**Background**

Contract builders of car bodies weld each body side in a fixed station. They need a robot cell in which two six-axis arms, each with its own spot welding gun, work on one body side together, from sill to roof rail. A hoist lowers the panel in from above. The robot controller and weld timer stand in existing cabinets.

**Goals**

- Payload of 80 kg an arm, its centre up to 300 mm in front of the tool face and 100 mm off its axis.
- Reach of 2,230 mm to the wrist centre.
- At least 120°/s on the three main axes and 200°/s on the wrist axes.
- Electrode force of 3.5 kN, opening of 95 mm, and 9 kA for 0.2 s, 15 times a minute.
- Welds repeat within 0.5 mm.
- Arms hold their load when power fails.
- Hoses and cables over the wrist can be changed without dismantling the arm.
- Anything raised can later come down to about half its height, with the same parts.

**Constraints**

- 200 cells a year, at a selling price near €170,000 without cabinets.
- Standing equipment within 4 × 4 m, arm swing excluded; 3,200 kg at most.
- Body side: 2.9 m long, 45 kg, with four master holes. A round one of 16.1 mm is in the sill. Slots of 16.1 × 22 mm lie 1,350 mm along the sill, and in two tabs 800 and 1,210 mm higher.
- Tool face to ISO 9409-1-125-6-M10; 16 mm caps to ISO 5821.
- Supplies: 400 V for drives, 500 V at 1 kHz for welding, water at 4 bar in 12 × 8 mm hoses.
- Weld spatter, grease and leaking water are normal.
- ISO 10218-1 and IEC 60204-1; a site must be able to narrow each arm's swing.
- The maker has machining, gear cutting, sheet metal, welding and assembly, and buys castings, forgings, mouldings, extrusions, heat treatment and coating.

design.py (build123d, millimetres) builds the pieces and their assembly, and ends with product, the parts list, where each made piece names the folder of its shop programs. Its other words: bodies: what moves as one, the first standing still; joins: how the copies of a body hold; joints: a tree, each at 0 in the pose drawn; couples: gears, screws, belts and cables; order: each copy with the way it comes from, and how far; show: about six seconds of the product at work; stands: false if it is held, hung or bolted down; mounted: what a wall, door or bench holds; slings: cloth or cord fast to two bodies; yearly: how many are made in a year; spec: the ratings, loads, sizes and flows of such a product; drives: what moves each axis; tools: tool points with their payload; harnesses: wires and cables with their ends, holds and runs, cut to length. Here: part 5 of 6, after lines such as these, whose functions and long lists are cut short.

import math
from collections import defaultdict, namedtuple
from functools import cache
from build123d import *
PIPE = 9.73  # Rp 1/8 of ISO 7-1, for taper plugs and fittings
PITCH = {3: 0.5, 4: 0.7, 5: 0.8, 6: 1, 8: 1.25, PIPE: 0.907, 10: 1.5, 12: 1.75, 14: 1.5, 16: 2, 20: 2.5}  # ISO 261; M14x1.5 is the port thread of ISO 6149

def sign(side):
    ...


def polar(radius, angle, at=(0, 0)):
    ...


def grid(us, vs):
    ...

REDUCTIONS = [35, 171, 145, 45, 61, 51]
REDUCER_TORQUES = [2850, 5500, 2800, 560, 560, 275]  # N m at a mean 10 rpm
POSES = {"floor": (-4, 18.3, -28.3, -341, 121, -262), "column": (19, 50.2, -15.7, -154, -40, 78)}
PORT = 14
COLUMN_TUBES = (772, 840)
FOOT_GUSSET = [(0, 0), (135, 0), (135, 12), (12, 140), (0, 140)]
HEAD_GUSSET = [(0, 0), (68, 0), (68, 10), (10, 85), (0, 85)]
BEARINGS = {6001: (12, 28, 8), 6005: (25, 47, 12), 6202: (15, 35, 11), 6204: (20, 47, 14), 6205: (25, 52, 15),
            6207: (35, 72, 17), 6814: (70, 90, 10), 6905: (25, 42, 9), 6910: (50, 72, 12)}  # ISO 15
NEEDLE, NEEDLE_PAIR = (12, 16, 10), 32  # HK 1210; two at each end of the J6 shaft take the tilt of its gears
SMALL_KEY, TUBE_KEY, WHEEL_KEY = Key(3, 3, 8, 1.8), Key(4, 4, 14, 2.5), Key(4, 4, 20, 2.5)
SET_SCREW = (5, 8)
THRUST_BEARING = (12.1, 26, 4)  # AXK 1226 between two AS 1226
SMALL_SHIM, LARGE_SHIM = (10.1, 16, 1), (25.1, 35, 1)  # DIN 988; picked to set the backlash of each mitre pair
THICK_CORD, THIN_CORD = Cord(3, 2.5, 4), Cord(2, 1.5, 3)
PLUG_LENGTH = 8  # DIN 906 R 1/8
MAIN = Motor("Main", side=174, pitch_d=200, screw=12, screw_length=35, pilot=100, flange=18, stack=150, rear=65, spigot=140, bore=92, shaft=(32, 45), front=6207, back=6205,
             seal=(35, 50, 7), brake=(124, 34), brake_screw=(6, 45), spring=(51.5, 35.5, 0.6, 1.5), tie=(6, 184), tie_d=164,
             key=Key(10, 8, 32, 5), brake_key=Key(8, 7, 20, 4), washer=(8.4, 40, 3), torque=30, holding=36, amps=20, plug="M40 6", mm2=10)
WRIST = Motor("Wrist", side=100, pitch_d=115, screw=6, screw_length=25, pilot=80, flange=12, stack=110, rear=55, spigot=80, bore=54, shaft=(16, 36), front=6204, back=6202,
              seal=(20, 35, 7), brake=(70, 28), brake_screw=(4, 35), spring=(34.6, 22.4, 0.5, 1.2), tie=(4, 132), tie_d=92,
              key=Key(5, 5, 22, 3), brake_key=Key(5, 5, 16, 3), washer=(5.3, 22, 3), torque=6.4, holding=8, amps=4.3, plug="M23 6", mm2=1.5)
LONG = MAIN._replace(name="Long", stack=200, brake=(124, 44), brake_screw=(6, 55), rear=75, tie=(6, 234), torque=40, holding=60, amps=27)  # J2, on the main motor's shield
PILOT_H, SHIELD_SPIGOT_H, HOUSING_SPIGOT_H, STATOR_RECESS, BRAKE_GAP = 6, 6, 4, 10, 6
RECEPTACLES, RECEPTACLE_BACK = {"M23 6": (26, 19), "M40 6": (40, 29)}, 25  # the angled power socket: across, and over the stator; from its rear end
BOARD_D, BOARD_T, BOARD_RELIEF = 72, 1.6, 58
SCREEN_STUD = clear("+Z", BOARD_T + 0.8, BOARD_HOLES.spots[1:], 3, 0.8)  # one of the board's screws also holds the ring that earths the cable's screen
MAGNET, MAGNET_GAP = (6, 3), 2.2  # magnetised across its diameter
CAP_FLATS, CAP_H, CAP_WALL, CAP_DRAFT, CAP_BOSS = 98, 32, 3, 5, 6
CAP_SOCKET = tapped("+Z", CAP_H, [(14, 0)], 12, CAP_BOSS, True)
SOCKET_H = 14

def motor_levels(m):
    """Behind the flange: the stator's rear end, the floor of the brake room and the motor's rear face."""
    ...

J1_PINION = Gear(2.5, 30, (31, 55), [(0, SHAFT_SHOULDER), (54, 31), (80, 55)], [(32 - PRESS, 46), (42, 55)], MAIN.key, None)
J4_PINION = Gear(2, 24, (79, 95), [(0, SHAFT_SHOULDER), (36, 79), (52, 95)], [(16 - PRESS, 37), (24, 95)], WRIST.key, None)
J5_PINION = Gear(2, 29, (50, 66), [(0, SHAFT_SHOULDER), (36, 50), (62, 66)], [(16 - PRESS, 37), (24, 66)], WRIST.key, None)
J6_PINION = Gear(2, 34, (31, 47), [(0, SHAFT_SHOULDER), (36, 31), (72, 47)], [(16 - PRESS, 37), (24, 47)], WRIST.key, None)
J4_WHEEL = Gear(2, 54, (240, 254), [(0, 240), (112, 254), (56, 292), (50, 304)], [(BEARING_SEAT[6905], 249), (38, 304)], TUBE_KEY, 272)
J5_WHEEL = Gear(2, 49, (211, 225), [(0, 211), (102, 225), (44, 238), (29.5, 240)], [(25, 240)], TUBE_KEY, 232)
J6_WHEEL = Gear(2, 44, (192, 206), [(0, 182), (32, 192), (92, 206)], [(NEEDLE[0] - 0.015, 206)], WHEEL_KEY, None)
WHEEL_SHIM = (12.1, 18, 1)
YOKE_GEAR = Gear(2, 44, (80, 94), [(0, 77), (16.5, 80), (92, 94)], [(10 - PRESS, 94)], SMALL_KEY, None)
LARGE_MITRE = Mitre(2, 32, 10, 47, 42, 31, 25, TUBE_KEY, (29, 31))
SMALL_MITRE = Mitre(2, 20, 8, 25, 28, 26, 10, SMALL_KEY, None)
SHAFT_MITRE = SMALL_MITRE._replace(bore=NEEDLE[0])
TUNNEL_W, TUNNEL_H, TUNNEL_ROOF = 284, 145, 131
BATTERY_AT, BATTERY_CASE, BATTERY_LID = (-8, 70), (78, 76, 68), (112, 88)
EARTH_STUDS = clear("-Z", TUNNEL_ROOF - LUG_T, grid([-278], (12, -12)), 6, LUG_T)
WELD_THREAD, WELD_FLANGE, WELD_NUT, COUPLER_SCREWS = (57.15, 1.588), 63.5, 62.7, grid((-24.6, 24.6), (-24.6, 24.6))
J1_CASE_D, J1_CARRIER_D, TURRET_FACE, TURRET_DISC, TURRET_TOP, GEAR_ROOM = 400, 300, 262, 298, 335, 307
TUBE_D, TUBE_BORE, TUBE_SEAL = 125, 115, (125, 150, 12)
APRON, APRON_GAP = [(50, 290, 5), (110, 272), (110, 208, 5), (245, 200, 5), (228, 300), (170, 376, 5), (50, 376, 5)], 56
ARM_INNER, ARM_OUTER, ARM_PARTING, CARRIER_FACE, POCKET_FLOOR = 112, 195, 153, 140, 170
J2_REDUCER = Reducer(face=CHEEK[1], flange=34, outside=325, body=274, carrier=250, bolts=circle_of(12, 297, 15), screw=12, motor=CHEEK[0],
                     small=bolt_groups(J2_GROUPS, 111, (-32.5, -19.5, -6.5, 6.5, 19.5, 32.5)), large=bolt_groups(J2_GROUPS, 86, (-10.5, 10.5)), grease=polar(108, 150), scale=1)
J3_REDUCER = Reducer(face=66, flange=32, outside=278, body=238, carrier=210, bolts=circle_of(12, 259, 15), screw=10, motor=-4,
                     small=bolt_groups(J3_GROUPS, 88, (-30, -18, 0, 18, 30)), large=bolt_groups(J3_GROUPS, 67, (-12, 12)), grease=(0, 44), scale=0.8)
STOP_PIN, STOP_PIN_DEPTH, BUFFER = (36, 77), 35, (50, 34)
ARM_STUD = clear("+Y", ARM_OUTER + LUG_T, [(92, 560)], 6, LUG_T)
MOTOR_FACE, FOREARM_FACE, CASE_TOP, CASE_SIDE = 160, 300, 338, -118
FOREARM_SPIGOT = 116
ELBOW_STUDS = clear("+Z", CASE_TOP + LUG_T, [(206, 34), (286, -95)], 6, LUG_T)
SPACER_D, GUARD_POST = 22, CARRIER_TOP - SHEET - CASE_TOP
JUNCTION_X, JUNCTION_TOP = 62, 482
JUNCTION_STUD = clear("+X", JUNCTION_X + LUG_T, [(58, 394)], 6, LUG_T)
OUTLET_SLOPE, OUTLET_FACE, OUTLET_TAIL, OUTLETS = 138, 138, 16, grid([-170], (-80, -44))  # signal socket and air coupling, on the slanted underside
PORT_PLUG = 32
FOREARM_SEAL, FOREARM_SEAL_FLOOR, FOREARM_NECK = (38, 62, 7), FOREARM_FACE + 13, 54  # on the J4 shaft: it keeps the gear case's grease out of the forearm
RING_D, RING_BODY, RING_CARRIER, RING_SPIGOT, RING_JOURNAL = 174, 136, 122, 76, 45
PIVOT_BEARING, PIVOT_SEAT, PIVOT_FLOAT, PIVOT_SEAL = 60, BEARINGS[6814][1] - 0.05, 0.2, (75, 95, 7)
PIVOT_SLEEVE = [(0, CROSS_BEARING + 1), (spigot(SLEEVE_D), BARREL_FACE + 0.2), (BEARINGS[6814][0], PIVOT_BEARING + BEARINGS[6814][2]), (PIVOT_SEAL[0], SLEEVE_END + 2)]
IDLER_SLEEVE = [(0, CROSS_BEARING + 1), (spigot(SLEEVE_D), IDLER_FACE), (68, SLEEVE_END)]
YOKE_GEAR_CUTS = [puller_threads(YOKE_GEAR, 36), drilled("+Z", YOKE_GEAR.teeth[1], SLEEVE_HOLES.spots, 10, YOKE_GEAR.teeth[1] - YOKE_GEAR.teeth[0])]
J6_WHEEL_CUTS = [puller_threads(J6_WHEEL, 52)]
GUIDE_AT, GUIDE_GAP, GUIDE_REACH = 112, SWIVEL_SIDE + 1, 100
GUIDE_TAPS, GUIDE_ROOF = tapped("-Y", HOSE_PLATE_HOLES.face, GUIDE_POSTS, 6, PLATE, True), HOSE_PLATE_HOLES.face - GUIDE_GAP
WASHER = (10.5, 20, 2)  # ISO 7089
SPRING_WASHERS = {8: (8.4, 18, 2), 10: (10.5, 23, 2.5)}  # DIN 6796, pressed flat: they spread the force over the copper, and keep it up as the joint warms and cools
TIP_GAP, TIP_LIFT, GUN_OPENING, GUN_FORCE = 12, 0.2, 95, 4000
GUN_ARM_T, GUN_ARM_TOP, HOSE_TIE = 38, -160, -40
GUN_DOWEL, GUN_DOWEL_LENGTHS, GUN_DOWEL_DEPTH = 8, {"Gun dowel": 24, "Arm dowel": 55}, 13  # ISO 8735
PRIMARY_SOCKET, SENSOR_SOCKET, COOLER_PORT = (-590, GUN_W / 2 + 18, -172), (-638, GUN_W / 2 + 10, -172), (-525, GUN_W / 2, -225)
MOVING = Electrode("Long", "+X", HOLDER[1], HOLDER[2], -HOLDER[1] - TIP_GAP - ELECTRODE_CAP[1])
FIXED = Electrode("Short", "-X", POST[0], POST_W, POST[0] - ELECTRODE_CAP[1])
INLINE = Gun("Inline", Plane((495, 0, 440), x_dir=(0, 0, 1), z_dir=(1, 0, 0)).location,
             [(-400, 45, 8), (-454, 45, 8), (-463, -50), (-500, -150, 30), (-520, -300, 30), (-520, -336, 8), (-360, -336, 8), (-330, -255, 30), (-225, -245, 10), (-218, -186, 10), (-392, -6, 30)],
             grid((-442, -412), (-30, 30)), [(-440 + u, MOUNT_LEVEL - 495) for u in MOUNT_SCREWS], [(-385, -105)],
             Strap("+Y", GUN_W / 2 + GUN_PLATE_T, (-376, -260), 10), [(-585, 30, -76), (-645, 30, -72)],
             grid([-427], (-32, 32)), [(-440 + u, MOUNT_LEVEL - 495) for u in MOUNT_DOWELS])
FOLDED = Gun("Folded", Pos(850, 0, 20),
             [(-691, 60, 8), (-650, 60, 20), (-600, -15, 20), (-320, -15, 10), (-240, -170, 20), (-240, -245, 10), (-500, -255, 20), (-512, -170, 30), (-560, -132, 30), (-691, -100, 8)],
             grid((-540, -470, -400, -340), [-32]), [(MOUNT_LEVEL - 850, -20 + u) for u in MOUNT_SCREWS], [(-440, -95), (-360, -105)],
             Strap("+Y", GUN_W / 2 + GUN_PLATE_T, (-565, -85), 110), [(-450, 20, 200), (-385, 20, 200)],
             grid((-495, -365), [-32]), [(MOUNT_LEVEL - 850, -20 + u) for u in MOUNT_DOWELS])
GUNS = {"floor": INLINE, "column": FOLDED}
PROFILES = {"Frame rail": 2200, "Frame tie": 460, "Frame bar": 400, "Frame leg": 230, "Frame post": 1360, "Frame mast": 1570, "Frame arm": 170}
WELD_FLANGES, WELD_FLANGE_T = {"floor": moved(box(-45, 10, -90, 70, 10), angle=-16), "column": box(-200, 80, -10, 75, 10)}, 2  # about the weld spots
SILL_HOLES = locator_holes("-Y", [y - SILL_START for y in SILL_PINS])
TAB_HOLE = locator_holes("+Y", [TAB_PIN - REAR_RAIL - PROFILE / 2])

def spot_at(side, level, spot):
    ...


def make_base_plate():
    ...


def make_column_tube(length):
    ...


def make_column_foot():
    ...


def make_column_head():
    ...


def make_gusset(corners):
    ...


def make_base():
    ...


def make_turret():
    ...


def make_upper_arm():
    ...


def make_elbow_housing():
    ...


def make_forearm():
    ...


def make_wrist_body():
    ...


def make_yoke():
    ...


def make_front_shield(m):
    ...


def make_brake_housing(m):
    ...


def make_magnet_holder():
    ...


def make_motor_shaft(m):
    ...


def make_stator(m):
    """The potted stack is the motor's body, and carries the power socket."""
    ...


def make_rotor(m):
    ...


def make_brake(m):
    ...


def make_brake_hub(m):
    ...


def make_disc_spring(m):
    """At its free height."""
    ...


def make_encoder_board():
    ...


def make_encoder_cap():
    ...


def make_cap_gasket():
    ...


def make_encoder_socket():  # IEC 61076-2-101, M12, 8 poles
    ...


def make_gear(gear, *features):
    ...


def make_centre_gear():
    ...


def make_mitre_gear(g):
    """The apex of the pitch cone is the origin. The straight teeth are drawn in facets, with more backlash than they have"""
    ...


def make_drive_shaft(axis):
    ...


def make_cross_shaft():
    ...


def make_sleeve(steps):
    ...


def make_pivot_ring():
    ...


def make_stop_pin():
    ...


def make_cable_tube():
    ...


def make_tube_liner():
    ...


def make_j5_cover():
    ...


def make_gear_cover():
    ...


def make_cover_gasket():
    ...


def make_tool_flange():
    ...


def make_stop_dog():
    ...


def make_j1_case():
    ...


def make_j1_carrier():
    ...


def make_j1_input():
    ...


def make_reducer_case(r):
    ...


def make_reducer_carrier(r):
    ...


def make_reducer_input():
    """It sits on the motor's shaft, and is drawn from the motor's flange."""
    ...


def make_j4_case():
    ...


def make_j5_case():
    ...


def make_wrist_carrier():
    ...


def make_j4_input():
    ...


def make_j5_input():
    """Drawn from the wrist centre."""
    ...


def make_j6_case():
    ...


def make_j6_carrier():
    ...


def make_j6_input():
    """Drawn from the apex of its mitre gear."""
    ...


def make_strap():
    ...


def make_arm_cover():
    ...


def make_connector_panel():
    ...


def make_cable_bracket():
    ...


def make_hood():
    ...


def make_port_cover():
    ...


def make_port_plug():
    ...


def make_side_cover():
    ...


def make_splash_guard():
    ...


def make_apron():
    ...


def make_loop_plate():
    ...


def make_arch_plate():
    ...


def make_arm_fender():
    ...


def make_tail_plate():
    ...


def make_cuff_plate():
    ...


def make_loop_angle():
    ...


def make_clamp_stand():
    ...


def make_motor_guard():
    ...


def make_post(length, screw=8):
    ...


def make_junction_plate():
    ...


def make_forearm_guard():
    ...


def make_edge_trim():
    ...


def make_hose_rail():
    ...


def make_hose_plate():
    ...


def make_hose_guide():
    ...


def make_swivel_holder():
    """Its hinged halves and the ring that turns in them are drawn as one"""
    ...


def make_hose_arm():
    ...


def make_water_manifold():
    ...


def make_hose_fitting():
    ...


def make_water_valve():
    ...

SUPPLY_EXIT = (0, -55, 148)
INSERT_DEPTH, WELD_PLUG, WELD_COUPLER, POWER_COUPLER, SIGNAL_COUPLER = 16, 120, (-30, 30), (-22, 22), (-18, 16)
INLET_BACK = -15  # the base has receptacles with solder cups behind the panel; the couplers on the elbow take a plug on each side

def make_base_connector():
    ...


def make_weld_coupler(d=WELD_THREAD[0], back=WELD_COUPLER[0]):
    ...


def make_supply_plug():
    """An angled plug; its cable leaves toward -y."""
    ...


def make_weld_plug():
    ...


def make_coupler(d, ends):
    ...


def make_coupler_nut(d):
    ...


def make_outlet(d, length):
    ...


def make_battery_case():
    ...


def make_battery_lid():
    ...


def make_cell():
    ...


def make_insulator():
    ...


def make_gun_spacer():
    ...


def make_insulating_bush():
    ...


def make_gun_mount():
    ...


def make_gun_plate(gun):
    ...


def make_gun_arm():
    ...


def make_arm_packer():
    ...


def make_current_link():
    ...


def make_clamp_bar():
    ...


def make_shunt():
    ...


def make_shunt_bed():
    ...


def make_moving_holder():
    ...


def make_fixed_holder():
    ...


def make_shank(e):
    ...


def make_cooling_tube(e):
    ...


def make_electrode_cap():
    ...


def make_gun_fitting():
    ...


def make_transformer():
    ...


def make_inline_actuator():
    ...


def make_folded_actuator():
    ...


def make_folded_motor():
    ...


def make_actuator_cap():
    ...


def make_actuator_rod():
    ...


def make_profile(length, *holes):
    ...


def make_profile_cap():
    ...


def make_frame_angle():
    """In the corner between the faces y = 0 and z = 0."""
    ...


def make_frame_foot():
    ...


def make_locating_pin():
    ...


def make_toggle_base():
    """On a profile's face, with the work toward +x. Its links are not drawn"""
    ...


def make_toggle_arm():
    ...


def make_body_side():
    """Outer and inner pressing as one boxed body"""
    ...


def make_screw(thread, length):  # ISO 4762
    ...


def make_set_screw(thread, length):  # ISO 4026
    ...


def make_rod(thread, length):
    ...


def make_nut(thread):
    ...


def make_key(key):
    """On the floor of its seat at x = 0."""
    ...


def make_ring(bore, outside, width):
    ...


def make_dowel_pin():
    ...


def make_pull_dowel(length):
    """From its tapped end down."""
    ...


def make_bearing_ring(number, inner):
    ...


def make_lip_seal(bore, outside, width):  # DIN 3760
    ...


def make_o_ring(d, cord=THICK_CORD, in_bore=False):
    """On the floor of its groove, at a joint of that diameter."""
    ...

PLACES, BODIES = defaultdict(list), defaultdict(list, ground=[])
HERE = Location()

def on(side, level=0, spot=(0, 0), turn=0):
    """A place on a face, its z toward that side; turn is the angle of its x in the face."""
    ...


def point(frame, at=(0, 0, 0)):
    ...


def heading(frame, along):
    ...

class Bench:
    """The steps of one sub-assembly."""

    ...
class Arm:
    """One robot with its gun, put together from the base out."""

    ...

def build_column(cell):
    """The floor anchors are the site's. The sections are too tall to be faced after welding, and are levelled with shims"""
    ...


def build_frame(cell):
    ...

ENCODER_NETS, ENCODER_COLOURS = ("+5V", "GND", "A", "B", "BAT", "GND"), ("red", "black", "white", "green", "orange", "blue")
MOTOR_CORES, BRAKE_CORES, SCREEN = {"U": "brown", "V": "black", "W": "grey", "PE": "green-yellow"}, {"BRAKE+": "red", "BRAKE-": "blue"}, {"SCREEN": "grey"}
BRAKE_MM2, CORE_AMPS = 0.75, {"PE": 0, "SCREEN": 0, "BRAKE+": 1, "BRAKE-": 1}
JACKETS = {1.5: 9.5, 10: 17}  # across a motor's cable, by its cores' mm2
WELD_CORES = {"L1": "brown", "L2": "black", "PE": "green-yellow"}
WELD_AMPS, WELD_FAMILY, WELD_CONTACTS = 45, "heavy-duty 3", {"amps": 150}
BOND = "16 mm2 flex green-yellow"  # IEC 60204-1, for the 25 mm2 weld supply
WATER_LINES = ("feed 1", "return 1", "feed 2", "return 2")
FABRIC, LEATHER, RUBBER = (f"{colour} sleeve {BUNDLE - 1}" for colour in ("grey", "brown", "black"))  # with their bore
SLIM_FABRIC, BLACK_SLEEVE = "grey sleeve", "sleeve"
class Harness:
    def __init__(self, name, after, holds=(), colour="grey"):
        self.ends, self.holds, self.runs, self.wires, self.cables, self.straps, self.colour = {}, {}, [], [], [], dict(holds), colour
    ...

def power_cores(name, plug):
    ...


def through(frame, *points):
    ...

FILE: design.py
def motor_leads(axis, servo, board, stud, brake, rear):
    m, (front, _, back) = servo.size, motor_levels(servo.size)
    end, (x, y) = servo.place * on("-Z", back), CAP_SOCKET.spots[0]
    leads = Harness(f"Encoder leads, {axis}", board)
    leads.ends["board"] = {"board": board, "ref": "J1"}
    leads.end("socket", servo.socket, "lead", end, (x, y, CAP_H - CAP_BOSS), "-Z", "+Y", pitch=1)
    leads.runs.append(["board", 85, *through(end, (-16, 10, 20), (0, 22, 14), (x, 10, 10)), "socket"])
    leads.wires += [[net, f"board.{pin}", f"socket.{pin}", f"AWG28 PTFE {colour}", 0.1] for pin, (net, colour) in enumerate(zip(ENCODER_NETS, ENCODER_COLOURS), 1)]
    leads = Harness(f"Screen lead, {axis}", stud)
    leads.end("case", stud, "ring M3", end, (*SCREEN_STUD.spots[0], BOARD_T), (-1, 0.6, 0), "+Z")
    leads.end("socket", servo.socket, "lead", end, (x, y - 4, CAP_H - CAP_BOSS), "-Z")
    leads.run("case", "socket", through(end, (-16, -20, 12), (-10, -20, 23), (4, -22, 16), (x, -12, 11)), 75)
    leads.wires.append(["SCREEN", "case.1", "socket.1", "AWG26 PTFE grey"])
    leads, radius = Harness(f"Brake leads, {axis}", "@" + rear.name), m.bore / 2 + 4
    sweep = math.degrees(70 / radius)
    leads.end("brake", brake, "lead", servo.place, (radius, 0, front - BRAKE_GAP), pitch=2)
    leads.end("stator", servo.stator, "solder", servo.place * Rot(0, 0, sweep), (radius, 0, front + STATOR_RECESS), (0, -1, -0.6), pitch=2)
    leads.run("brake", "stator", through(servo.place, *((*polar(radius, share * sweep), front + 4) for share in (0.2, 0.5, 0.8))))
    leads.wires += [[net, f"brake.{pin}", f"stator.{pin}", f"AWG22 PTFE {colour}", 1] for pin, (net, colour) in enumerate(BRAKE_CORES.items(), 1)]


def motor_bundle(arm):
    base, turret, upper, elbow = arm.frames[:4]
    h = Harness(f"Motor bundle, {arm.name} arm", arm.motors_wired_after, arm.holds, "black")
    for name in ("motors", "encoders"):
        connector, place = arm.ports["base", name]
        h.end(name, connector, "ferrule", place, (0, 0, -INSERT_DEPTH), "-Z", "+Y", keyed="by its insert and coding pins", pins={
            str(pin): point(place, (u, v, -INSERT_DEPTH)) for pin, (v, u) in enumerate(grid(range(-27, 28, 6), range(-12, 13, 6)), 1)})
    case, place = arm.ports["base", "battery"]
    h.end("battery", case, "solder", place, (0, 0, 3 - BATTERY_CASE[2]), "-Z", pitch=2)
    for name, port, by in (("air in", ("base", "air"), "fitting"), ("air out", ("elbow", "Air coupling"), "fitting"), ("tool", ("elbow", "Tool socket"), "solder")):
        h.end(name, arm.ports[port][0], by, arm.ports[port][1], (0, 0, -OUTLET_TAIL), "-Z", pitch=2.5, after=arm.ports[port][0])
    contacts, backup = len(ENCODER_NETS) + len(SCREEN), []
    for k, servo in arm.motors.items():
        (front, _, back), axis, power, encoder = motor_levels(servo.size), f"J{k}", f"J{k} power", f"J{k} encoder"
        h.end(power, servo.stator, servo.size.plug, servo.place, (servo.size.side / 2 + RECEPTACLES[servo.size.plug][1], 0, front + RECEPTACLE_BACK), "-Z", keyed="by reach and label")
        h.end(encoder, servo.socket, "M12 8", servo.place * on("-Z", back), (*CAP_SOCKET.spots[0], CAP_H + SOCKET_H), keyed="by reach and label")
        cores, mm2 = power_cores(axis, servo.size.plug), servo.size.mm2
        h.singles(mm2, "motors", f"{axis} jacket", cores, servo.size.amps, len(cores) * (k - 1))
        h.cable(f"6x{mm2} robot cable 600 V", JACKETS[mm2], f"{axis} jacket", power, [(net, colour + f" {BRAKE_MM2} mm2" * ("BRAKE" in net)) for net, colour in cores], servo.size.amps)
        h.signals(axis, "encoders", encoder, ENCODER_NETS, offset=contacts * (k - 1))
        backup += [[net, str(len(backup) + n), pin, colour, 0.01] for n, (net, pin, _, colour, _) in enumerate(h.cables[-1]["cores"][4:6], 1)]
    h.cables.append({"kind": "black 12x0.14 cable 600 V", "d": 7, "from": "battery", "to": "encoders", "cores": backup})
    h.signals("tool", "encoders", "tool", ("+24V", "0V", "IN", "OUT"), 1, contacts * len(arm.motors))
    h.cable("PU hose 8x5", 8, "air in", "air out")
    h.end("arm earth", arm.arm_stud, "ring M6", upper, spot_at("Y", ARM_OUTER, ARM_STUD.spots[0]), "+Z", "+Y", mm2=16)
    h.end("elbow earth", arm.elbow_studs[1], "ring M6", elbow, (*ELBOW_STUDS.spots[1], CASE_TOP), (-1, 1, 0), "+Z", mm2=16)
    h.wires.append(["PE", "elbow earth.1", "arm earth.1", BOND])
    h.run("arm earth", "arm 2", through(upper, (78, 203, 615), (45, 212, 650)))
    h.run("top", "elbow earth", through(elbow, (250, -52, 350)))

    for name in ("motors", "encoders", "air in"):
        h.run(name, "base 1", through(base, (-290, 56, 105)))
    h.run("battery", "encoders", through(base, (-40, 125, 45), (-200, 108, 30), (-300, 85, 35), (-360, 56, 80)))
    h.run("base 1", "shelf", through(base, (-130, 62, 60), (-40, 58, 28), (24, 26, 80), (26, 6, 300)) + through(turret, (30, 0, 470), (15, -6, 585)), 945, SLIM_FABRIC)
    h.breakout("turret", turret, (-20, -265, 550), (1, -0.3, 0))
    h.run("shelf", "turret", through(turret, (-150, -25, 608), (-170, -100, 595), (-110, -205, 565)), cover=BLACK_SLEEVE)
    for name, points in {"J1 power": [(80, -275, 570), (150, -222, 640), (153, -138, 642)], "J1 encoder": [(40, -275, 580), (50, -235, 680), (50, -165, 700)],
                         "J2 power": [(130, -355, 560), (280, -388, 566)], "J2 encoder": [(130, -375, 520), (280, -463, 470)]}.items():
        h.branch("turret", name, arm.links[1], through(turret, *points))
    h.run("shelf", "wing 1", through(turret, (-165, -4, 590), (-200, 0, 510)), cover=FABRIC)
    h.run("wing 1", "apron", through(turret, (-186, 15, 355), (-222, 70, 315), (-205, 150, 292), (-120, 228, 296), (0, 238, 318), (110, 232, 292)), cover=FABRIC)
    h.run("apron", "arm 1", through(upper, (0, 225, 0)), 415, FABRIC)
    h.run("arm 1", "arm 2", cover=FABRIC)
    h.run("arm 2", "stand", through(elbow, (0, 222, 0)), 420, FABRIC)
    h.run("stand", "top", through(elbow, (205, 205, 265), (235, 150, 350), (245, 80, 368)), cover=FABRIC)
    h.breakout("elbow", elbow, (130, -180, 340), "-X")
    h.run("top", "elbow", through(elbow, (240, -115, 362), (200, -170, 350)), cover=RUBBER)
    for name, points in {"J3 power": [(40, -210, 290), (55, -290, 130), (110, -312, 25)], "J3 encoder": [(30, -215, 300), (0, -350, 130), (10, -375, 30)],
                         "J4 power": [(0, -160, 345), (-70, -80, 348), (-70, 25, 350)], "J4 encoder": [(0, -160, 345), (-120, -70, 345), (-160, 10, 310), (-140, 50, 297)],
                         "J5 power": [(0, -205, 325), (-70, -185, 300), (-65, -125, 286)], "J5 encoder": [(-60, -175, 330), (-150, -130, 305), (-145, -70, 286)],
                         "J6 power": [(0, -185, 320), (-80, -165, 260), (-65, -140, 192)], "J6 encoder": [(-40, -185, 320), (-160, -150, 240), (-155, -90, 188)],
                         "tool": [(60, -195, 290), (90, -190, 150), (160, -110, 75)], "air out": [(60, -195, 290), (90, -190, 150), (160, -70, 80)]}.items():
        h.branch("elbow", name, arm.links[3], through(elbow, *points))


def service_ends(h, arm, sheet, suffix, outside):
    """The ends at the couplers and fittings of one sheet, on its outer or its inner side."""
    out, before, on_bench = "+Z" if outside else "-Z", len(h.ends), {"after": arm.panel_wired_after} if sheet == "base" else {}
    for name, by, ends in (("weld", WELD_FAMILY, WELD_COUPLER), ("power", "M23 6", POWER_COUPLER), ("encoder", "M12 8", SIGNAL_COUPLER), ("sensors", "M12 5", SIGNAL_COUPLER)):
        coupler, place = arm.ports[sheet, name]
        if sheet == "base":
            h.end(f"{name} {suffix}", coupler, "solder", place, (0, 0, INLET_BACK), out, pitch=14 if name == "weld" else 3, **on_bench)
        elif name == "weld":
            h.end(f"{name} {suffix}", coupler, by, place, (0, 0, sign(out) * WELD_PLUG), out, drawn=arm.weld_plug if outside else arm.weld_socket, **WELD_CONTACTS)
        else:
            h.end(f"{name} {suffix}", coupler, by, place, (0, 0, ends[outside]), out, keyed="by its coding")
    for name, (fitting, place) in zip(WATER_LINES, arm.ports[sheet, "hoses", out]):
        h.fitting(f"{name} {suffix}", fitting, place, **on_bench)
    return list(h.ends)[before:]


J1_PASSAGE = {"floor": 920, "column": 915}  # the weld bundle's free length up through the turret
# The weld bundle's way and length to its loop over the shoulder, and the loop's, in the turret's frame.
LOOP_LEAD = {"floor": ([(370, -66, 302), (455, -58, 345)], 930), "column": ([(370, -62, 302)], 835)}
SHOULDER_LOOP = {"floor": ([(455, -150, 525), (430, -175, 620), (450, -90, 690), (495, 0, 720), (525, 65, 760)], 750),
                 "column": ([(540, -45, 390), (650, -20, 420), (735, 35, 490), (720, 85, 570)], 890)}


def weld_bundle(arm):
    base, turret, upper, elbow = arm.frames[:4]
    (lead, lead_length), (loop, loop_length) = LOOP_LEAD[arm.name], SHOULDER_LOOP[arm.name]
    h = Harness(f"Weld bundle, {arm.name} arm", arm.wired_after, arm.holds)
    for name in service_ends(h, arm, "base", "in", False):
        h.run(name, "base 2", through(base, (-305, -58, 106)))
    h.run("base 2", "hood", through(base, (-110, -50, 90), (10, -30, 140), (-25, -10, 300)) + through(turret, (-5, -35, 470), (45, -45, 620)), J1_PASSAGE[arm.name], SLIM_FABRIC)
    h.run("hood", "wing 2", through(turret, (-173, -60, 662), (-245, -80, 560), (-196, -100, 475)), cover=FABRIC)
    h.run("wing 2", "loop", through(turret, (-170, -135, 355), (-115, -215, 355), (-20, -262, 365), (105, -250, 360), (235, -150, 330), *lead), lead_length, FABRIC)
    h.run("loop", "inner", through(turret, *loop), loop_length, FABRIC)
    h.run("inner", "arch", through(upper, (-30, 90, 420), (-88, 115, 465), (-90, 160, 530), (-88, 172, 600)), cover=RUBBER)
    h.run("arch", "tail", through(upper, (-270, 150, 680), (-330, 100, 790), (-290, 30, 950)) + through(elbow, (-235, -30, 115)), 780, FABRIC)
    for name in service_ends(h, arm, "elbow", "out", False):
        _, y, z = (elbow.inverse() * Pos(*h.start(name))).position
        h.run("tail", name, through(elbow, (-122, -28, 270), (-150 - (z - 405) / 2, (2 * y - 30) / 3, 370), (-125, y, z + 5)), cover=BLACK_SLEEVE)
    h.gun_lines()


# The dress pack as it hangs: round the forearm (elbow frame), past the wrist centre and round the gun's spacer (yoke frame), and on to the gun (flange frame).
DRESS = {"floor": ([(440, -135, 300), (510, -70, 330), (580, 10, 345), (625, 90, 295), (625, 110, 190), (612, 60, 95), (612, -30, 80), (650, -100, 150)],
                   [(-10, -142, -10)], [(200, -115, 50), (240, -40, 122), (268, 60, 108), (272, 118, 10), (255, 85, -85), (244, 35, -150)],
                   [(20, -10, 330), (70, -40, 410), (160, -20, 430), (255, 40, 400)]),
         "column": ([(420, -190, 270), (460, -280, 190), (530, -320, 190), (575, -250, 260), (595, -110, 330), (615, 10, 360), (660, 92, 315)],
                    [(0, -142, 10)], [(195, -135, 30), (215, -150, 130), (265, -170, 170), (280, -165, 80), (272, -110, -20), (278, -60, -110)],
                    [(150, 20, 310), (220, 80, 320), (255, 105, 220), (255, 100, 90)])}
# Free lengths over J4, J5 and J6; the coils wind one turn either way. The pack rolls in its three holders, so J6's twist spreads over 1.9 m or more.
FOREARM_COIL, WRIST_LOOP, WRIST_COIL = {"floor": 1080, "column": 1180}, {"floor": 430, "column": 394}, {"floor": 990, "column": 880}
# From the gun's strap to each end, in the gun's frame.
GUN_LINES = {"floor": {"weld out": [(-470, 130, -265), (-550, 225, -215)], "power out": [(-480, 120, -250), (-530, 175, -150), (-575, 160, -85)],
                       "encoder out": [(-500, 110, -270), (-640, 130, -220), (-650, 125, -100)], "sensors out": [(-500, 110, -270), (-620, 150, -225)],
                       "feed 1 out": [(-450, 110, -265), (-510, 115, -240)], "return 1 out": [(-450, 100, -235), (-440, 120, -130), (-300, 135, -70), (-175, 118, -15)],
                       "jaw": [(-450, 95, -280), (-440, 90, -355), (-330, 80, -335), (-200, 10, -268)]},
             "column": {"weld out": [(-520, 120, -200), (-535, 230, -220)], "power out": [(-520, 110, -180), (-440, 125, -160), (-440, 150, 130)],
                        "encoder out": [(-520, 110, -180), (-430, 120, -170), (-390, 125, 140)], "sensors out": [(-535, 100, -200), (-590, 140, -250), (-635, 150, -195)],
                        "feed 1 out": [(-540, 110, -160), (-522, 110, -210)], "return 1 out": [(-520, 100, -170), (-420, 120, -170), (-300, 135, -70), (-175, 118, -15)],
                        "jaw": [(-520, 95, -200), (-400, 80, -275), (-200, 10, -268)]}}
JAW_HOSES = {"feed": [(60, -5, -268), (122, -5, -215), (140, 0, -100), (148, 0, -35)], "return": [(15, 22, -256), (43, 44, -200), (46, 72, -100), (46, 95, -35)]}


def dress_pack(arm):
    elbow, _, yoke, flange = arm.frames[3:]
    gun, frame, (forearm, wrist, spacer, loop) = GUNS[arm.name], arm.gun_frame, DRESS[arm.name]
    h = Harness(f"Dress pack over the wrist, {arm.name} arm", arm.gun_wired_after, arm.holds, "black")
    h.breakout("mouth", elbow, (250, -50, 535), (0.1, -0.2, 1))
    for name in service_ends(h, arm, "elbow", "in", True):
        h.run(name, "mouth", through(elbow, (238, -35, 465)), cover=BLACK_SLEEVE if name == "weld in" else None)
    h.run("mouth", "cuff", through(elbow, (225, -75, 610), (245, -130, 650), (295, -165, 590), (315, -160, 470)), cover=FABRIC)
    h.run("cuff", "rail", through(elbow, *forearm), FOREARM_COIL[arm.name], LEATHER)
    h.run("rail", "yoke", through(yoke, *wrist), WRIST_LOOP[arm.name], LEATHER)
    h.run("yoke", "hose arm", through(yoke, *spacer), WRIST_COIL[arm.name], LEATHER)
    h.run("hose arm", "gun", through(flange, *loop), cover=FABRIC)
    socket, place = arm.ports["gun", "weld"]
    h.end("weld out", arm.transformer, WELD_FAMILY, place, (0, 0, WELD_PLUG), drawn=socket, **WELD_CONTACTS)
    h.end("power out", arm.gun_motor, "M23 6", frame, gun.sockets[0], "+Y")
    h.end("encoder out", arm.gun_motor, "M12 8", frame, gun.sockets[1], "+Y", keyed="by its coding")
    h.end("sensors out", arm.transformer, "M12 5", frame, SENSOR_SOCKET, "+Y", keyed="by its coding")
    h.end("feed 1 out", arm.transformer, "fitting", frame, COOLER_PORT, "+Y")
    h.fitting("return 1 out", *arm.ports["Moving holder", "return"])
    h.breakout("jaw", frame, (HOSE_TIE, 0, -254), "+X", tie=arm.gun_arm)
    for name, points in GUN_LINES[arm.name].items():
        h.run("gun", name, through(frame, *points), cover=BLACK_SLEEVE if name in ("weld out", "jaw") else None)
    for line, points in JAW_HOSES.items():
        h.fitting(f"{line} 2 out", *arm.ports["Fixed holder", line])
        h.run("jaw", f"{line} 2 out", through(frame, *points))
    h.gun_lines()


def water_link(arm):
    """From the transformer to the moving holder."""
    frame = arm.gun_frame
    hose = Harness(f"Water link, {arm.name} gun", arm.gun_wired_after, colour="black")
    hose.end("in", arm.transformer, "fitting", frame, (COOLER_PORT[0], -COOLER_PORT[1], COOLER_PORT[2]), "-Y")
    hose.fitting("out", *arm.ports["Moving holder", "feed"])
    hose.run("in", "out", through(frame, (-500, -110, -215), (-330, -120, -170), (-200, -120, -60), (-172, -94, -8)))
    hose.hose("in", "out")


def earth_leads(arm):
    base, elbow = arm.frames[0], arm.frames[3]
    sources = (("Earth lead", "motors", (0, 45, -INSERT_DEPTH), [(-335, 25, 122), (-355, 72, 140), (-372, 105, 140)], "6 mm2 flex green-yellow"),
               ("Base bond", "weld", (0, -17, INLET_BACK), [(-345, -15, 124)], BOND))
    for stud, at, (name, port, terminal, points, size) in zip(arm.base_studs, EARTH_STUDS.spots, sources):
        h, (connector, place) = Harness(f"{name}, {arm.name} arm", stud), arm.ports["base", port]
        h.end("stud", stud, "ring M6", base, (*at, TUNNEL_ROOF), "-X", "-Z", mm2=16)
        h.end("connector", connector, "solder" if port == "weld" else "ferrule", place, terminal, "-Z", after=arm.panel_wired_after)
        h.run("stud", "connector", through(base, *points))
        h.wires.append(["PE", "stud.1", "connector.1", size])
    h = Harness(f"Elbow bond, {arm.name} arm", arm.wired_after)
    h.end("plate", arm.junction_stud, "ring M6", elbow, (JUNCTION_X, *JUNCTION_STUD.spots[0]), "+Y", "+X", mm2=16)
    h.end("housing", arm.elbow_studs[0], "ring M6", elbow, (*ELBOW_STUDS.spots[0], CASE_TOP), "+Y", "+Z", mm2=16)
    h.run("plate", "housing", through(elbow, (85, 104, 392), (150, 104, 386), (200, 92, 365)))
    h.wires.append(["PE", "plate.1", "housing.1", BOND])


# The weld supply's way from its plug, where it leaves the cell, and whence it comes there, in the base's frame.
SUPPLY = {"floor": ([(-580, -20, 30), (-640, -20, -22)], (-780, -20, -34), (1, 0, 0)),
          "column": ([(-575, -15, -600), (-587, -5, -1234), (-617, 0, -1498)], (-710, 0, -1688), (0.6, 0, 0.8))}


def supply_cable(arm):
    base, (coupler, place), (points, end, back) = arm.frames[0], arm.ports["base", "weld"], SUPPLY[arm.name]
    h = Harness(f"Weld supply, {arm.name} arm", arm.gun_wired_after, colour="black")
    h.end("plug", coupler, WELD_FAMILY, place, SUPPLY_EXIT, "-Y", drawn=arm.supply_plug, **WELD_CONTACTS)
    h.ends["timer"] = {"by": "open", "at": point(base, end), "out": heading(base, back)}
    h.run("plug", "timer", through(base, *points))
    h.cable("3x25 rubber cable 600 V", 30, "plug", "timer", WELD_CORES.items(), WELD_AMPS)


def wire(arm):
    for harness in (earth_leads, motor_bundle, weld_bundle, dress_pack, water_link, supply_cable):
        harness(arm)


# ================================================================ The cell
CELL = Bench("cell")
build_column(CELL)
build_frame(CELL)
for name in POSES:
    wire(Arm(name, CELL))


def copies(piece, shape):
    return [place * shape for place in PLACES[piece]]


if __name__ == "__main__":
    assembly = Compound(children=[
        *copies("Base plate", make_base_plate()),  # Base plate
        *copies("Column foot", make_column_foot()),  # Column foot
        *copies("Column head", make_column_head()),  # Column head
        *copies("Lower column tube", make_column_tube(COLUMN_TUBES[0])),  # Lower column tube
        *copies("Upper column tube", make_column_tube(COLUMN_TUBES[1])),  # Upper column tube
        *copies("Foot gusset", make_gusset(FOOT_GUSSET)),  # Foot gusset
        *copies("Head gusset", make_gusset(HEAD_GUSSET)),  # Head gusset
        *copies("Base", make_base()),  # Base
        *copies("Turret", make_turret()),  # Turret
        *copies("Upper arm", make_upper_arm()),  # Upper arm
        *copies("Elbow housing", make_elbow_housing()),  # Elbow housing
        *copies("Forearm", make_forearm()),  # Forearm
        *copies("Wrist body", make_wrist_body()),  # Wrist body
        *copies("Yoke", make_yoke()),  # Yoke
        *copies("Cable tube", make_cable_tube()),  # Cable tube
        *copies("Tube liner", make_tube_liner()),  # Tube liner
        *copies("Stop dog", make_stop_dog()),  # Stop dog
        *copies("Stop pin", make_stop_pin()),  # Stop pin
        *copies("Stop buffer", make_ring(STOP_PIN[0] + 0.1, *BUFFER)),  # Stop buffer
        *copies("J5 cover", make_j5_cover()),  # J5 cover
        *copies("Gear cover", make_gear_cover()),  # Gear cover
        *copies("Tool flange", make_tool_flange()),  # Tool flange
        *copies("Pivot sleeve", make_sleeve(PIVOT_SLEEVE)),  # Pivot sleeve
        *copies("Idler sleeve", make_sleeve(IDLER_SLEEVE)),  # Idler sleeve
        *copies("Pivot ring", make_pivot_ring()),  # Pivot ring
        *copies("Cross shaft", make_cross_shaft()),  # Cross shaft
        *copies("J4 shaft", make_drive_shaft(4)),  # J4 shaft
        *copies("J5 shaft", make_drive_shaft(5)),  # J5 shaft
        *copies("J6 shaft", make_drive_shaft(6)),  # J6 shaft
        *copies("Centre gear", make_centre_gear()),  # Centre gear
        *copies("J1 pinion", make_gear(J1_PINION)),  # J1 pinion
        *copies("J4 pinion", make_gear(J4_PINION)),  # J4 pinion
        *copies("J5 pinion", make_gear(J5_PINION)),  # J5 pinion
        *copies("J6 pinion", make_gear(J6_PINION)),  # J6 pinion
        *copies("J4 wheel", make_gear(J4_WHEEL)),  # J4 wheel
        *copies("J5 wheel", make_gear(J5_WHEEL)),  # J5 wheel
        *copies("J6 wheel", make_gear(J6_WHEEL, *J6_WHEEL_CUTS)),  # J6 wheel
        *copies("Yoke gear", make_gear(YOKE_GEAR, *YOKE_GEAR_CUTS)),  # Yoke gear
        *copies("Main front shield", make_front_shield(MAIN)),  # Main front shield
        *copies("Main brake housing", make_brake_housing(MAIN)),  # Main brake housing
        *copies("Main motor shaft", make_motor_shaft(MAIN)),  # Main motor shaft
        *copies("Main stator", make_stator(MAIN)),  # Main stator
        *copies("Main rotor", make_rotor(MAIN)),  # Main rotor
        *copies("Main brake", make_brake(MAIN)),  # Main brake
        *copies("Main brake hub", make_brake_hub(MAIN)),  # Main brake hub
        *copies("Main tie rod", make_rod(*MAIN.tie)),  # Main tie rod
        *copies("Main motor seal", make_lip_seal(*MAIN.seal)),  # Main motor seal
        *copies("Main disc spring", make_disc_spring(MAIN)),  # Main disc spring
        *copies("Main end washer", make_ring(*MAIN.washer)),  # Main end washer
        *copies("Wrist front shield", make_front_shield(WRIST)),  # Wrist front shield
        *copies("Wrist brake housing", make_brake_housing(WRIST)),  # Wrist brake housing
        *copies("Wrist motor shaft", make_motor_shaft(WRIST)),  # Wrist motor shaft
        *copies("Wrist stator", make_stator(WRIST)),  # Wrist stator
        *copies("Wrist rotor", make_rotor(WRIST)),  # Wrist rotor
        *copies("Wrist brake", make_brake(WRIST)),  # Wrist brake
        *copies("Wrist brake hub", make_brake_hub(WRIST)),  # Wrist brake hub
        *copies("Wrist tie rod", make_rod(*WRIST.tie)),  # Wrist tie rod
        *copies("Wrist motor seal", make_lip_seal(*WRIST.seal)),  # Wrist motor seal
        *copies("Wrist disc spring", make_disc_spring(WRIST)),  # Wrist disc spring
        *copies("Wrist end washer", make_ring(*WRIST.washer)),  # Wrist end washer
        *copies("Long motor shaft", make_motor_shaft(LONG)),  # Long motor shaft
        *copies("Long stator", make_stator(LONG)),  # Long stator
        *copies("Long rotor", make_rotor(LONG)),  # Long rotor
        *copies("Long brake housing", make_brake_housing(LONG)),  # Long brake housing
        *copies("Long brake", make_brake(LONG)),  # Long brake
        *copies("Long brake hub", make_brake_hub(LONG)),  # Long brake hub
        *copies("Long tie rod", make_rod(*LONG.tie)),  # Long tie rod
        *copies("Cap gasket", make_cap_gasket()),  # Cap gasket
        *copies("Cover gasket", make_cover_gasket()),  # Cover gasket
        *copies("Encoder board", make_encoder_board()),  # Encoder board
        *copies("Encoder cap", make_encoder_cap()),  # Encoder cap
        *copies("Encoder magnet", make_ring(0, *MAGNET)),  # Encoder magnet
        *copies("Magnet holder", make_magnet_holder()),  # Magnet holder
        *copies("Encoder socket", make_encoder_socket()),  # Encoder socket
        *copies("J1 reducer case", make_j1_case()),  # J1 reducer case
        *copies("J1 reducer carrier", make_j1_carrier()),  # J1 reducer carrier
        *copies("J1 reducer input", make_j1_input()),  # J1 reducer input
        *copies("J2 reducer case", make_reducer_case(J2_REDUCER)),  # J2 reducer case
        *copies("J2 reducer carrier", make_reducer_carrier(J2_REDUCER)),  # J2 reducer carrier
        *copies("J2 reducer input", make_reducer_input()),  # J2 reducer input
        *copies("J3 reducer case", make_reducer_case(J3_REDUCER)),  # J3 reducer case
        *copies("J3 reducer carrier", make_reducer_carrier(J3_REDUCER)),  # J3 reducer carrier
        *copies("J3 reducer input", make_reducer_input()),  # J3 reducer input
        *copies("J4 reducer case", make_j4_case()),  # J4 reducer case
        *copies("J4 reducer carrier", make_wrist_carrier()),  # J4 reducer carrier
        *copies("J4 reducer input", make_j4_input()),  # J4 reducer input
        *copies("J5 reducer case", make_j5_case()),  # J5 reducer case
        *copies("J5 reducer carrier", make_wrist_carrier()),  # J5 reducer carrier
        *copies("J5 reducer input", make_j5_input()),  # J5 reducer input
        *copies("J6 reducer case", make_j6_case()),  # J6 reducer case
        *copies("J6 reducer carrier", make_j6_carrier()),  # J6 reducer carrier
        *copies("J6 reducer input", make_j6_input()),  # J6 reducer input
        *copies("Large mitre gear", make_mitre_gear(LARGE_MITRE)),  # Large mitre gear
        *copies("Small mitre gear", make_mitre_gear(SMALL_MITRE)),  # Small mitre gear
        *copies("Shaft mitre gear", make_mitre_gear(SHAFT_MITRE)),  # Shaft mitre gear
        *copies("J1 O-ring", make_o_ring(J1_CARRIER_D)),  # J1 O-ring
        *copies("J2 O-ring", make_o_ring(J2_REDUCER.body)),  # J2 O-ring
        *copies("J3 O-ring", make_o_ring(J3_REDUCER.body)),  # J3 O-ring
        *copies("Wrist O-ring", make_o_ring(RING_BODY)),  # Wrist O-ring
        *copies("Tube O-ring", make_o_ring(TUBE_D, in_bore=True)),  # Tube O-ring
        *copies("O-ring 80", make_o_ring(WRIST.pilot, THIN_CORD)),  # O-ring 80
        *copies("O-ring 100", make_o_ring(MAIN.pilot, THIN_CORD)),  # O-ring 100
        *copies("O-ring 116", make_o_ring(FOREARM_SPIGOT, THIN_CORD)),  # O-ring 116
        *copies("Tube seal", make_lip_seal(*TUBE_SEAL)),  # Tube seal

        *copies("Pivot seal", make_lip_seal(*PIVOT_SEAL)),  # Pivot seal
        *copies("Forearm seal", make_lip_seal(*FOREARM_SEAL)),  # Forearm seal
        *copies("Barrel plug", make_ring(0, BEARINGS[6005][1], 7)),  # Barrel plug
        *copies("Thrust bearing", make_ring(*THRUST_BEARING)),  # Thrust bearing
        *copies("Small shim", make_ring(*SMALL_SHIM)),  # Small shim
        *copies("Large shim", make_ring(*LARGE_SHIM)),  # Large shim
        *copies("Wheel shim", make_ring(*WHEEL_SHIM)),  # Wheel shim
        *copies("Needle bearing", make_ring(*NEEDLE)),  # Needle bearing
        *copies("Bearing 6001 inner", make_bearing_ring(6001, True)),  # Bearing 6001 inner
        *copies("Bearing 6001 outer", make_bearing_ring(6001, False)),  # Bearing 6001 outer
        *copies("Bearing 6005 inner", make_bearing_ring(6005, True)),  # Bearing 6005 inner
        *copies("Bearing 6005 outer", make_bearing_ring(6005, False)),  # Bearing 6005 outer
        *copies("Bearing 6202 inner", make_bearing_ring(6202, True)),  # Bearing 6202 inner
        *copies("Bearing 6202 outer", make_bearing_ring(6202, False)),  # Bearing 6202 outer
        *copies("Bearing 6204 inner", make_bearing_ring(6204, True)),  # Bearing 6204 inner
        *copies("Bearing 6204 outer", make_bearing_ring(6204, False)),  # Bearing 6204 outer
        *copies("Bearing 6205 inner", make_bearing_ring(6205, True)),  # Bearing 6205 inner
        *copies("Bearing 6205 outer", make_bearing_ring(6205, False)),  # Bearing 6205 outer
        *copies("Bearing 6207 inner", make_bearing_ring(6207, True)),  # Bearing 6207 inner
        *copies("Bearing 6207 outer", make_bearing_ring(6207, False)),  # Bearing 6207 outer
        *copies("Bearing 6814 inner", make_bearing_ring(6814, True)),  # Bearing 6814 inner
        *copies("Bearing 6814 outer", make_bearing_ring(6814, False)),  # Bearing 6814 outer
        *copies("Bearing 6905 inner", make_bearing_ring(6905, True)),  # Bearing 6905 inner
        *copies("Bearing 6905 outer", make_bearing_ring(6905, False)),  # Bearing 6905 outer
        *copies("Bearing 6910 inner", make_bearing_ring(6910, True)),  # Bearing 6910 inner
        *copies("Bearing 6910 outer", make_bearing_ring(6910, False)),  # Bearing 6910 outer
        *copies("Key 10x8x32", make_key(MAIN.key)),  # Key 10x8x32
        *copies("Key 8x7x20", make_key(MAIN.brake_key)),  # Key 8x7x20
        *copies("Key 5x5x22", make_key(WRIST.key)),  # Key 5x5x22
        *copies("Key 5x5x16", make_key(WRIST.brake_key)),  # Key 5x5x16
        *copies("Key 4x4x14", make_key(TUBE_KEY)),  # Key 4x4x14
        *copies("Key 4x4x20", make_key(WHEEL_KEY)),  # Key 4x4x20
        *copies("Key 3x3x8", make_key(SMALL_KEY)),  # Key 3x3x8
        *copies("Nut M4", make_nut(4)),  # Nut M4
        *copies("Nut M6", make_nut(6)),  # Nut M6
        *copies("Set screw M5x8", make_set_screw(*SET_SCREW)),  # Set screw M5x8
        *copies("Grease plug", make_set_screw(PIPE, PLUG_LENGTH)),  # Grease plug
        *copies("Dowel", make_ring(0, 10, 24)),  # Dowel
        *copies("Dowel pin", make_dowel_pin()),  # Dowel pin
        *copies("Gun dowel", make_pull_dowel(GUN_DOWEL_LENGTHS["Gun dowel"])),  # Gun dowel
        *copies("Arm dowel", make_pull_dowel(GUN_DOWEL_LENGTHS["Arm dowel"])),  # Arm dowel
        *copies("Strap", make_strap()),  # Strap
        *copies("Black strap", make_strap()),  # Black strap
        *copies("Connector panel", make_connector_panel()),  # Connector panel
        *copies("Arm cover", make_arm_cover()),  # Arm cover
        *copies("Port cover", make_port_cover()),  # Port cover
        *copies("Port plug", make_port_plug()),  # Port plug
        *copies("Port plug nut", make_coupler_nut(PORT_PLUG)),  # Port plug nut
        *copies("Side cover", make_side_cover()),  # Side cover
        *copies("Splash guard", make_splash_guard()),  # Splash guard
        *copies("Forearm guard", make_forearm_guard()),  # Forearm guard
        *copies("Edge trim", make_edge_trim()),  # Edge trim
        *copies("Cable bracket", make_cable_bracket()),  # Cable bracket
        *copies("Hood", make_hood()),  # Hood
        *copies("Apron", make_apron()),  # Apron
        *copies("Arm fender", make_arm_fender()),  # Arm fender
        *copies("Clamp stand", make_clamp_stand()),  # Clamp stand
        *copies("Motor guard", make_motor_guard()),  # Motor guard
        *copies("Junction plate", make_junction_plate()),  # Junction plate
        *copies("Loop plate", make_loop_plate()),  # Loop plate
        *copies("Loop angle", make_loop_angle()),  # Loop angle
        *copies("Arch plate", make_arch_plate()),  # Arch plate
        *copies("Tail plate", make_tail_plate()),  # Tail plate
        *copies("Cuff plate", make_cuff_plate()),  # Cuff plate
        *copies("Guard post", make_post(GUARD_POST)),  # Guard post
        *copies("Apron post", make_post(APRON_GAP)),  # Apron post
        *copies("Hose plate", make_hose_plate()),  # Hose plate
        *copies("Guide post", make_post(GUIDE_GAP, GUIDE_TAPS.size)),  # Guide post
        *copies("Hose guide", make_hose_guide()),  # Hose guide
        *copies("Swivel holder", make_swivel_holder()),  # Swivel holder
        *copies("Hose rail", make_hose_rail()),  # Hose rail
        *copies("Hose arm", make_hose_arm()),  # Hose arm
        *copies("Water manifold", make_water_manifold()),  # Water manifold
        *copies("Hose fitting", make_hose_fitting()),  # Hose fitting
        *copies("Water valve", make_water_valve()),  # Water valve
        *copies("Base connector", make_base_connector()),  # Base connector
        *copies("Encoder connector", make_base_connector()),  # Encoder connector
        *copies("Weld coupler", make_weld_coupler()),  # Weld coupler
        *copies("Weld inlet", make_weld_coupler(52.4, INLET_BACK)),  # Weld inlet
        *copies("Supply plug", make_supply_plug()),  # Supply plug
        *copies("Weld plug", make_weld_plug()),  # Weld plug
        *copies("Weld socket", make_weld_plug()),  # Weld socket
        *copies("Power coupler", make_coupler(25, POWER_COUPLER)),  # Power coupler
        *copies("Signal coupler", make_coupler(16, SIGNAL_COUPLER)),  # Signal coupler
        *copies("Sensor coupler", make_coupler(16, SIGNAL_COUPLER)),  # Sensor coupler
        *copies("Power inlet", make_coupler(25, (INLET_BACK, POWER_COUPLER[1]))),  # Power inlet
        *copies("Signal inlet", make_coupler(16, (INLET_BACK, SIGNAL_COUPLER[1]))),  # Signal inlet
        *copies("Sensor inlet", make_coupler(16, (INLET_BACK, SIGNAL_COUPLER[1]))),  # Sensor inlet
        *copies("Power coupler nut", make_coupler_nut(25)),  # Power coupler nut
        *copies("Signal coupler nut", make_coupler_nut(16)),  # Signal coupler nut
        *copies("Air coupling nut", make_coupler_nut(PORT)),  # Air coupling nut
        *copies("Tool socket", make_outlet(24, 80)),  # Tool socket
        *copies("Air coupling", make_outlet(20, 65)),  # Air coupling
        *copies("Battery case", make_battery_case()),  # Battery case
        *copies("Battery lid", make_battery_lid()),  # Battery lid
        *copies("Cell", make_cell()),  # Cell
        *copies("Insulator", make_insulator()),  # Insulator
        *copies("Insulating bush", make_insulating_bush()),  # Insulating bush
        *copies("Washer M10", make_ring(*WASHER)),  # Washer M10
        *copies("Conical washer M8", make_ring(*SPRING_WASHERS[8])),  # Conical washer M8
        *copies("Conical washer M10", make_ring(*SPRING_WASHERS[10])),  # Conical washer M10
        *copies("Gun spacer", make_gun_spacer()),  # Gun spacer
        *copies("Gun mount", make_gun_mount()),  # Gun mount
        *copies("Inline gun plate", make_gun_plate(INLINE)),  # Inline gun plate
        *copies("Folded gun plate", make_gun_plate(FOLDED)),  # Folded gun plate
        *copies("Gun arm", make_gun_arm()),  # Gun arm
        *copies("Arm packer", make_arm_packer()),  # Arm packer
        *copies("Current link", make_current_link()),  # Current link
        *copies("Shunt", make_shunt()),  # Shunt
        *copies("Shunt bed", make_shunt_bed()),  # Shunt bed
        *copies("Clamp bar", make_clamp_bar()),  # Clamp bar
        *copies("Moving holder", make_moving_holder()),  # Moving holder
        *copies("Fixed holder", make_fixed_holder()),  # Fixed holder
        *copies("Long shank", make_shank(MOVING)),  # Long shank
        *copies("Long cooling tube", make_cooling_tube(MOVING)),  # Long cooling tube
        *copies("Short shank", make_shank(FIXED)),  # Short shank
        *copies("Short cooling tube", make_cooling_tube(FIXED)),  # Short cooling tube
        *copies("Gun fitting", make_gun_fitting()),  # Gun fitting
        *copies("Electrode cap", make_electrode_cap()),  # Electrode cap
        *copies("Transformer", make_transformer()),  # Transformer
        *copies("Inline actuator", make_inline_actuator()),  # Inline actuator
        *copies("Inline rod", make_actuator_rod()),  # Inline rod
        *copies("Inline motor cap", make_actuator_cap()),  # Inline motor cap
        *copies("Folded actuator", make_folded_actuator()),  # Folded actuator
        *copies("Folded rod", make_actuator_rod()),  # Folded rod
        *copies("Folded motor", make_folded_motor()),  # Folded motor
        *copies("Folded motor cap", make_actuator_cap()),  # Folded motor cap
        *copies("Frame rail", make_profile(PROFILES["Frame rail"])),  # Frame rail
        *copies("Frame tie", make_profile(PROFILES["Frame tie"])),  # Frame tie
        *copies("Frame bar", make_profile(PROFILES["Frame bar"])),  # Frame bar
        *copies("Frame leg", make_profile(PROFILES["Frame leg"])),  # Frame leg
        *copies("Frame post", make_profile(PROFILES["Frame post"])),  # Frame post
        *copies("Frame mast", make_profile(PROFILES["Frame mast"])),  # Frame mast
        *copies("Frame arm", make_profile(PROFILES["Frame arm"])),  # Frame arm
        *copies("Sill rail", make_profile(PROFILES["Frame rail"], SILL_HOLES)),  # Sill rail
        *copies("Clamp arm", make_profile(PROFILES["Frame arm"], TAB_HOLE)),  # Clamp arm
        *copies("Profile cap", make_profile_cap()),  # Profile cap
        *copies("Locating pin", make_locating_pin()),  # Locating pin
        *copies("Toggle base", make_toggle_base()),  # Toggle base
        *copies("Toggle arm", make_toggle_arm()),  # Toggle arm
        *copies("Frame angle", make_frame_angle()),  # Frame angle
        *copies("Frame foot", make_frame_foot()),  # Frame foot
        *copies("Body side", make_body_side()),  # Body side
        *copies("Screw M3x8", make_screw(3, 8)),  # Screw M3x8
        *copies("Screw M4x10", make_screw(4, 10)),  # Screw M4x10
        *copies("Screw M4x16", make_screw(4, 16)),  # Screw M4x16
        *copies("Screw M4x30", make_screw(4, 30)),  # Screw M4x30
        *copies("Screw M4x35", make_screw(4, 35)),  # Screw M4x35
        *copies("Screw M4x40", make_screw(4, 40)),  # Screw M4x40
        *copies("Screw M5x12", make_screw(5, 12)),  # Screw M5x12
        *copies("Screw M5x20", make_screw(5, 20)),  # Screw M5x20
        *copies("Screw M5x25", make_screw(5, 25)),  # Screw M5x25
        *copies("Screw M6x10", make_screw(6, 10)),  # Screw M6x10
        *copies("Screw M6x12", make_screw(6, 12)),  # Screw M6x12
        *copies("Screw M6x16", make_screw(6, 16)),  # Screw M6x16
        *copies("Screw M6x20", make_screw(6, 20)),  # Screw M6x20
        *copies("Screw M6x25", make_screw(6, 25)),  # Screw M6x25
        *copies("Screw M6x45", make_screw(6, 45)),  # Screw M6x45
        *copies("Screw M6x55", make_screw(6, 55)),  # Screw M6x55
        *copies("Screw M6x70", make_screw(6, 70)),  # Screw M6x70
        *copies("Screw M8x16", make_screw(8, 16)),  # Screw M8x16
        *copies("Screw M8x20", make_screw(8, 20)),  # Screw M8x20
        *copies("Screw M8x25", make_screw(8, 25)),  # Screw M8x25
        *copies("Screw M8x30", make_screw(8, 30)),  # Screw M8x30
        *copies("Screw M8x40", make_screw(8, 40)),  # Screw M8x40
        *copies("Screw M8x45", make_screw(8, 45)),  # Screw M8x45
        *copies("Screw M8x50", make_screw(8, 50)),  # Screw M8x50
        *copies("Screw M8x60", make_screw(8, 60)),  # Screw M8x60
        *copies("Screw M8x80", make_screw(8, 80)),  # Screw M8x80
        *copies("Screw M8x90", make_screw(8, 90)),  # Screw M8x90
        *copies("Screw M10x30", make_screw(10, 30)),  # Screw M10x30
        *copies("Screw M10x35", make_screw(10, 35)),  # Screw M10x35
        *copies("Screw M10x40", make_screw(10, 40)),  # Screw M10x40
        *copies("Screw M10x45", make_screw(10, 45)),  # Screw M10x45
        *copies("Screw M10x50", make_screw(10, 50)),  # Screw M10x50
        *copies("Screw M10x160", make_screw(10, 160)),  # Screw M10x160
        *copies("Screw M12x35", make_screw(12, 35)),  # Screw M12x35
        *copies("Screw M12x55", make_screw(12, 55)),  # Screw M12x55
        *copies("Screw M12x60", make_screw(12, 60)),  # Screw M12x60
        *copies("Screw M12x80", make_screw(12, 80)),  # Screw M12x80
        *copies("Screw M16x50", make_screw(16, 50)),  # Screw M16x50
        *copies("Screw M20x60", make_screw(20, 60)),  # Screw M20x60
        *copies("Screw M20x80", make_screw(20, 80)),  # Screw M20x80
    ])

YELLOW, BLACK, DARK, RED, CREAM, GOLD = "#f7dc0a paint", "#111014 paint", "#3a373d paint", "#c8281e plastic", "#ddd3a0 paint", "#b9a13c paint"
STEEL, SHEET_STEEL, GEAR_STEEL, SHAFT_STEEL = "mild steel S235", "steel DC01", "case-hardening steel 16MnCr5", "alloy steel 42CrMo4"
IRON, CAST_ALLOY, ALLOY, HARD_ALLOY = "ductile iron", "aluminium A356", "aluminium 6061-T6", "aluminium 7075-T6"
# The A356 castings are heat-treated to T6 before they are machined
ELECTRODE_COPPER = "copper"  # CuCr1Zr, class A2 of ISO 5182
LAMINATE = "phenolic laminate"  # the glass-cloth grade
TOGGLE_CLAMP = "toggle clamp that locks past centre, 2 kN, with T-bolts"


def made(folder, material, finish):
    return {"folder": folder, "material": material, "finish": finish}


def bought(name, finish, grams, *taps, material="steel", threads=(), **more):
    threads = list(threads) + [{"male": False, "d": f.size, "pitch": PITCH[f.size], "from": list(spot_at(f.side, f.face, spot)), "to": list(spot_at(f.side, f.face - sign(f.side) * f.depth, spot))}
                               for f in taps for spot in f.spots]
    return {"bought": name, "finish": finish, "material": material, "grams": grams, "threads": threads, **more}


def thread(d, pitch, start, end, male=True, place=HERE):
    return {"male": male, "d": d, "pitch": pitch, "from": point(place, (0, 0, start)), "to": point(place, (0, 0, end))}


def weld_connector(form, finish, grams, threads=None):
    nut = [thread(*WELD_THREAD, WELD_COUPLER[1] - 14, WELD_COUPLER[1], False)]
    return bought(f"MIL-DTL-5015 36-3 {form}, 3 poles, 150 A, 900 V", finish, grams, material="aluminium", threads=threads or nut)


def reducer(k):
    return "hollow " * (k in (1, 4)) + f"cycloidal reducer with main bearings and seals, {REDUCER_TORQUES[k - 1]} N m, {REDUCTIONS[k - 1]}:1"


def kit(m):
    return f"AC servo motor kit, {m.side} mm frame, {m.torque} N m and {m.amps} A at stall, 4000 rpm, 400 V"


def spring_brake(m):
    return f"spring-applied brake, {m.brake[0]} mm, {m.holding} N m, 24 V"


def actuator(gun):
    return f"{gun.name.lower()} roller screw servo gun actuator with brake, encoder and insulated, guided rod with pilot and dowel hole, 4 kN, 400 V"


def taught(*angles):
    """A point of both robots' programs: J1 to J6 of the floor arm, then of the column arm."""
    return {f"{arm} J{k}": angle for arm, row in zip(POSES, angles) for k, angle in enumerate(row, 1)}


def electrodes(stroke):
    return {f"{arm} electrode": stroke for arm in POSES}


WELD, RELEASE = electrodes(TIP_GAP - WELD_FLANGE_T - 2 * TIP_LIFT), electrodes(-GUN_OPENING)
FIRST_SPOT = taught([0] * 6, [0] * 6)
SECOND_SPOT = taught((-0.1, 1.5, -1.8, 0.7, 3.2, 1.3), (-3, -1.1, -2, -4.6, -0.4, 2.4))
OFF_FLANGE = taught((2, 3, 0.5, 1, 3, -0.5), (-3, 2.5, -1.5, -5.5, -3, 3.5))
OUTSIDE = taught((3, -21.5, -22, 1, 1, -2), (0.5, -18, -26.5, -2.5, -7.5, 4.5))
WAITING = taught((50, -35, 10, 45, -70, 80), (-50, -45, -5, 70, -25, -80))
product = {
    "name": "Two-arm spot welding cell",
    "yearly": 200,
    "pieces": {
        "Base plate": made("base_plate", STEEL, BLACK),
        "Column foot": made("column_foot", STEEL, BLACK),
        "Column head": made("column_head", STEEL, BLACK),
        "Lower column tube": made("lower_column_tube", STEEL, BLACK),
        "Upper column tube": made("upper_column_tube", STEEL, BLACK),
        "Foot gusset": made("foot_gusset", STEEL, BLACK),
        "Head gusset": made("head_gusset", STEEL, BLACK),
        "Base": made("base", IRON, DARK),
        "Turret": made("turret", IRON, YELLOW),
        "Upper arm": made("upper_arm", IRON, YELLOW),
        "Elbow housing": made("elbow_housing", CAST_ALLOY, YELLOW),
        "Forearm": made("forearm", CAST_ALLOY, YELLOW),
        "Wrist body": made("wrist_body", CAST_ALLOY, YELLOW),
        "Yoke": made("yoke", CAST_ALLOY, YELLOW),
        "Cable tube": made("cable_tube", "steel C45", "blackened steel"),
        "Tube liner": made("tube_liner", "acetal (POM)", "white plastic"),
        "Stop dog": made("stop_dog", "steel C45", YELLOW),
        "Stop pin": made("stop_pin", SHAFT_STEEL, "blackened steel"),
        "Stop buffer": bought("polyurethane buffer sleeve 36x50x34, 90 Shore A", "black rubber", 40, material="rubber"),
        "J5 cover": made("j5_cover", ALLOY, YELLOW),
        "Gear cover": made("gear_cover", ALLOY, YELLOW),
        "Tool flange": made("tool_flange", "steel C45", "blackened steel"),
        "Pivot sleeve": made("pivot_sleeve", "steel C45", "steel"),
        "Idler sleeve": made("idler_sleeve", "steel C45", "steel"),
        "Pivot ring": made("pivot_ring", "steel C45", "blackened steel"),
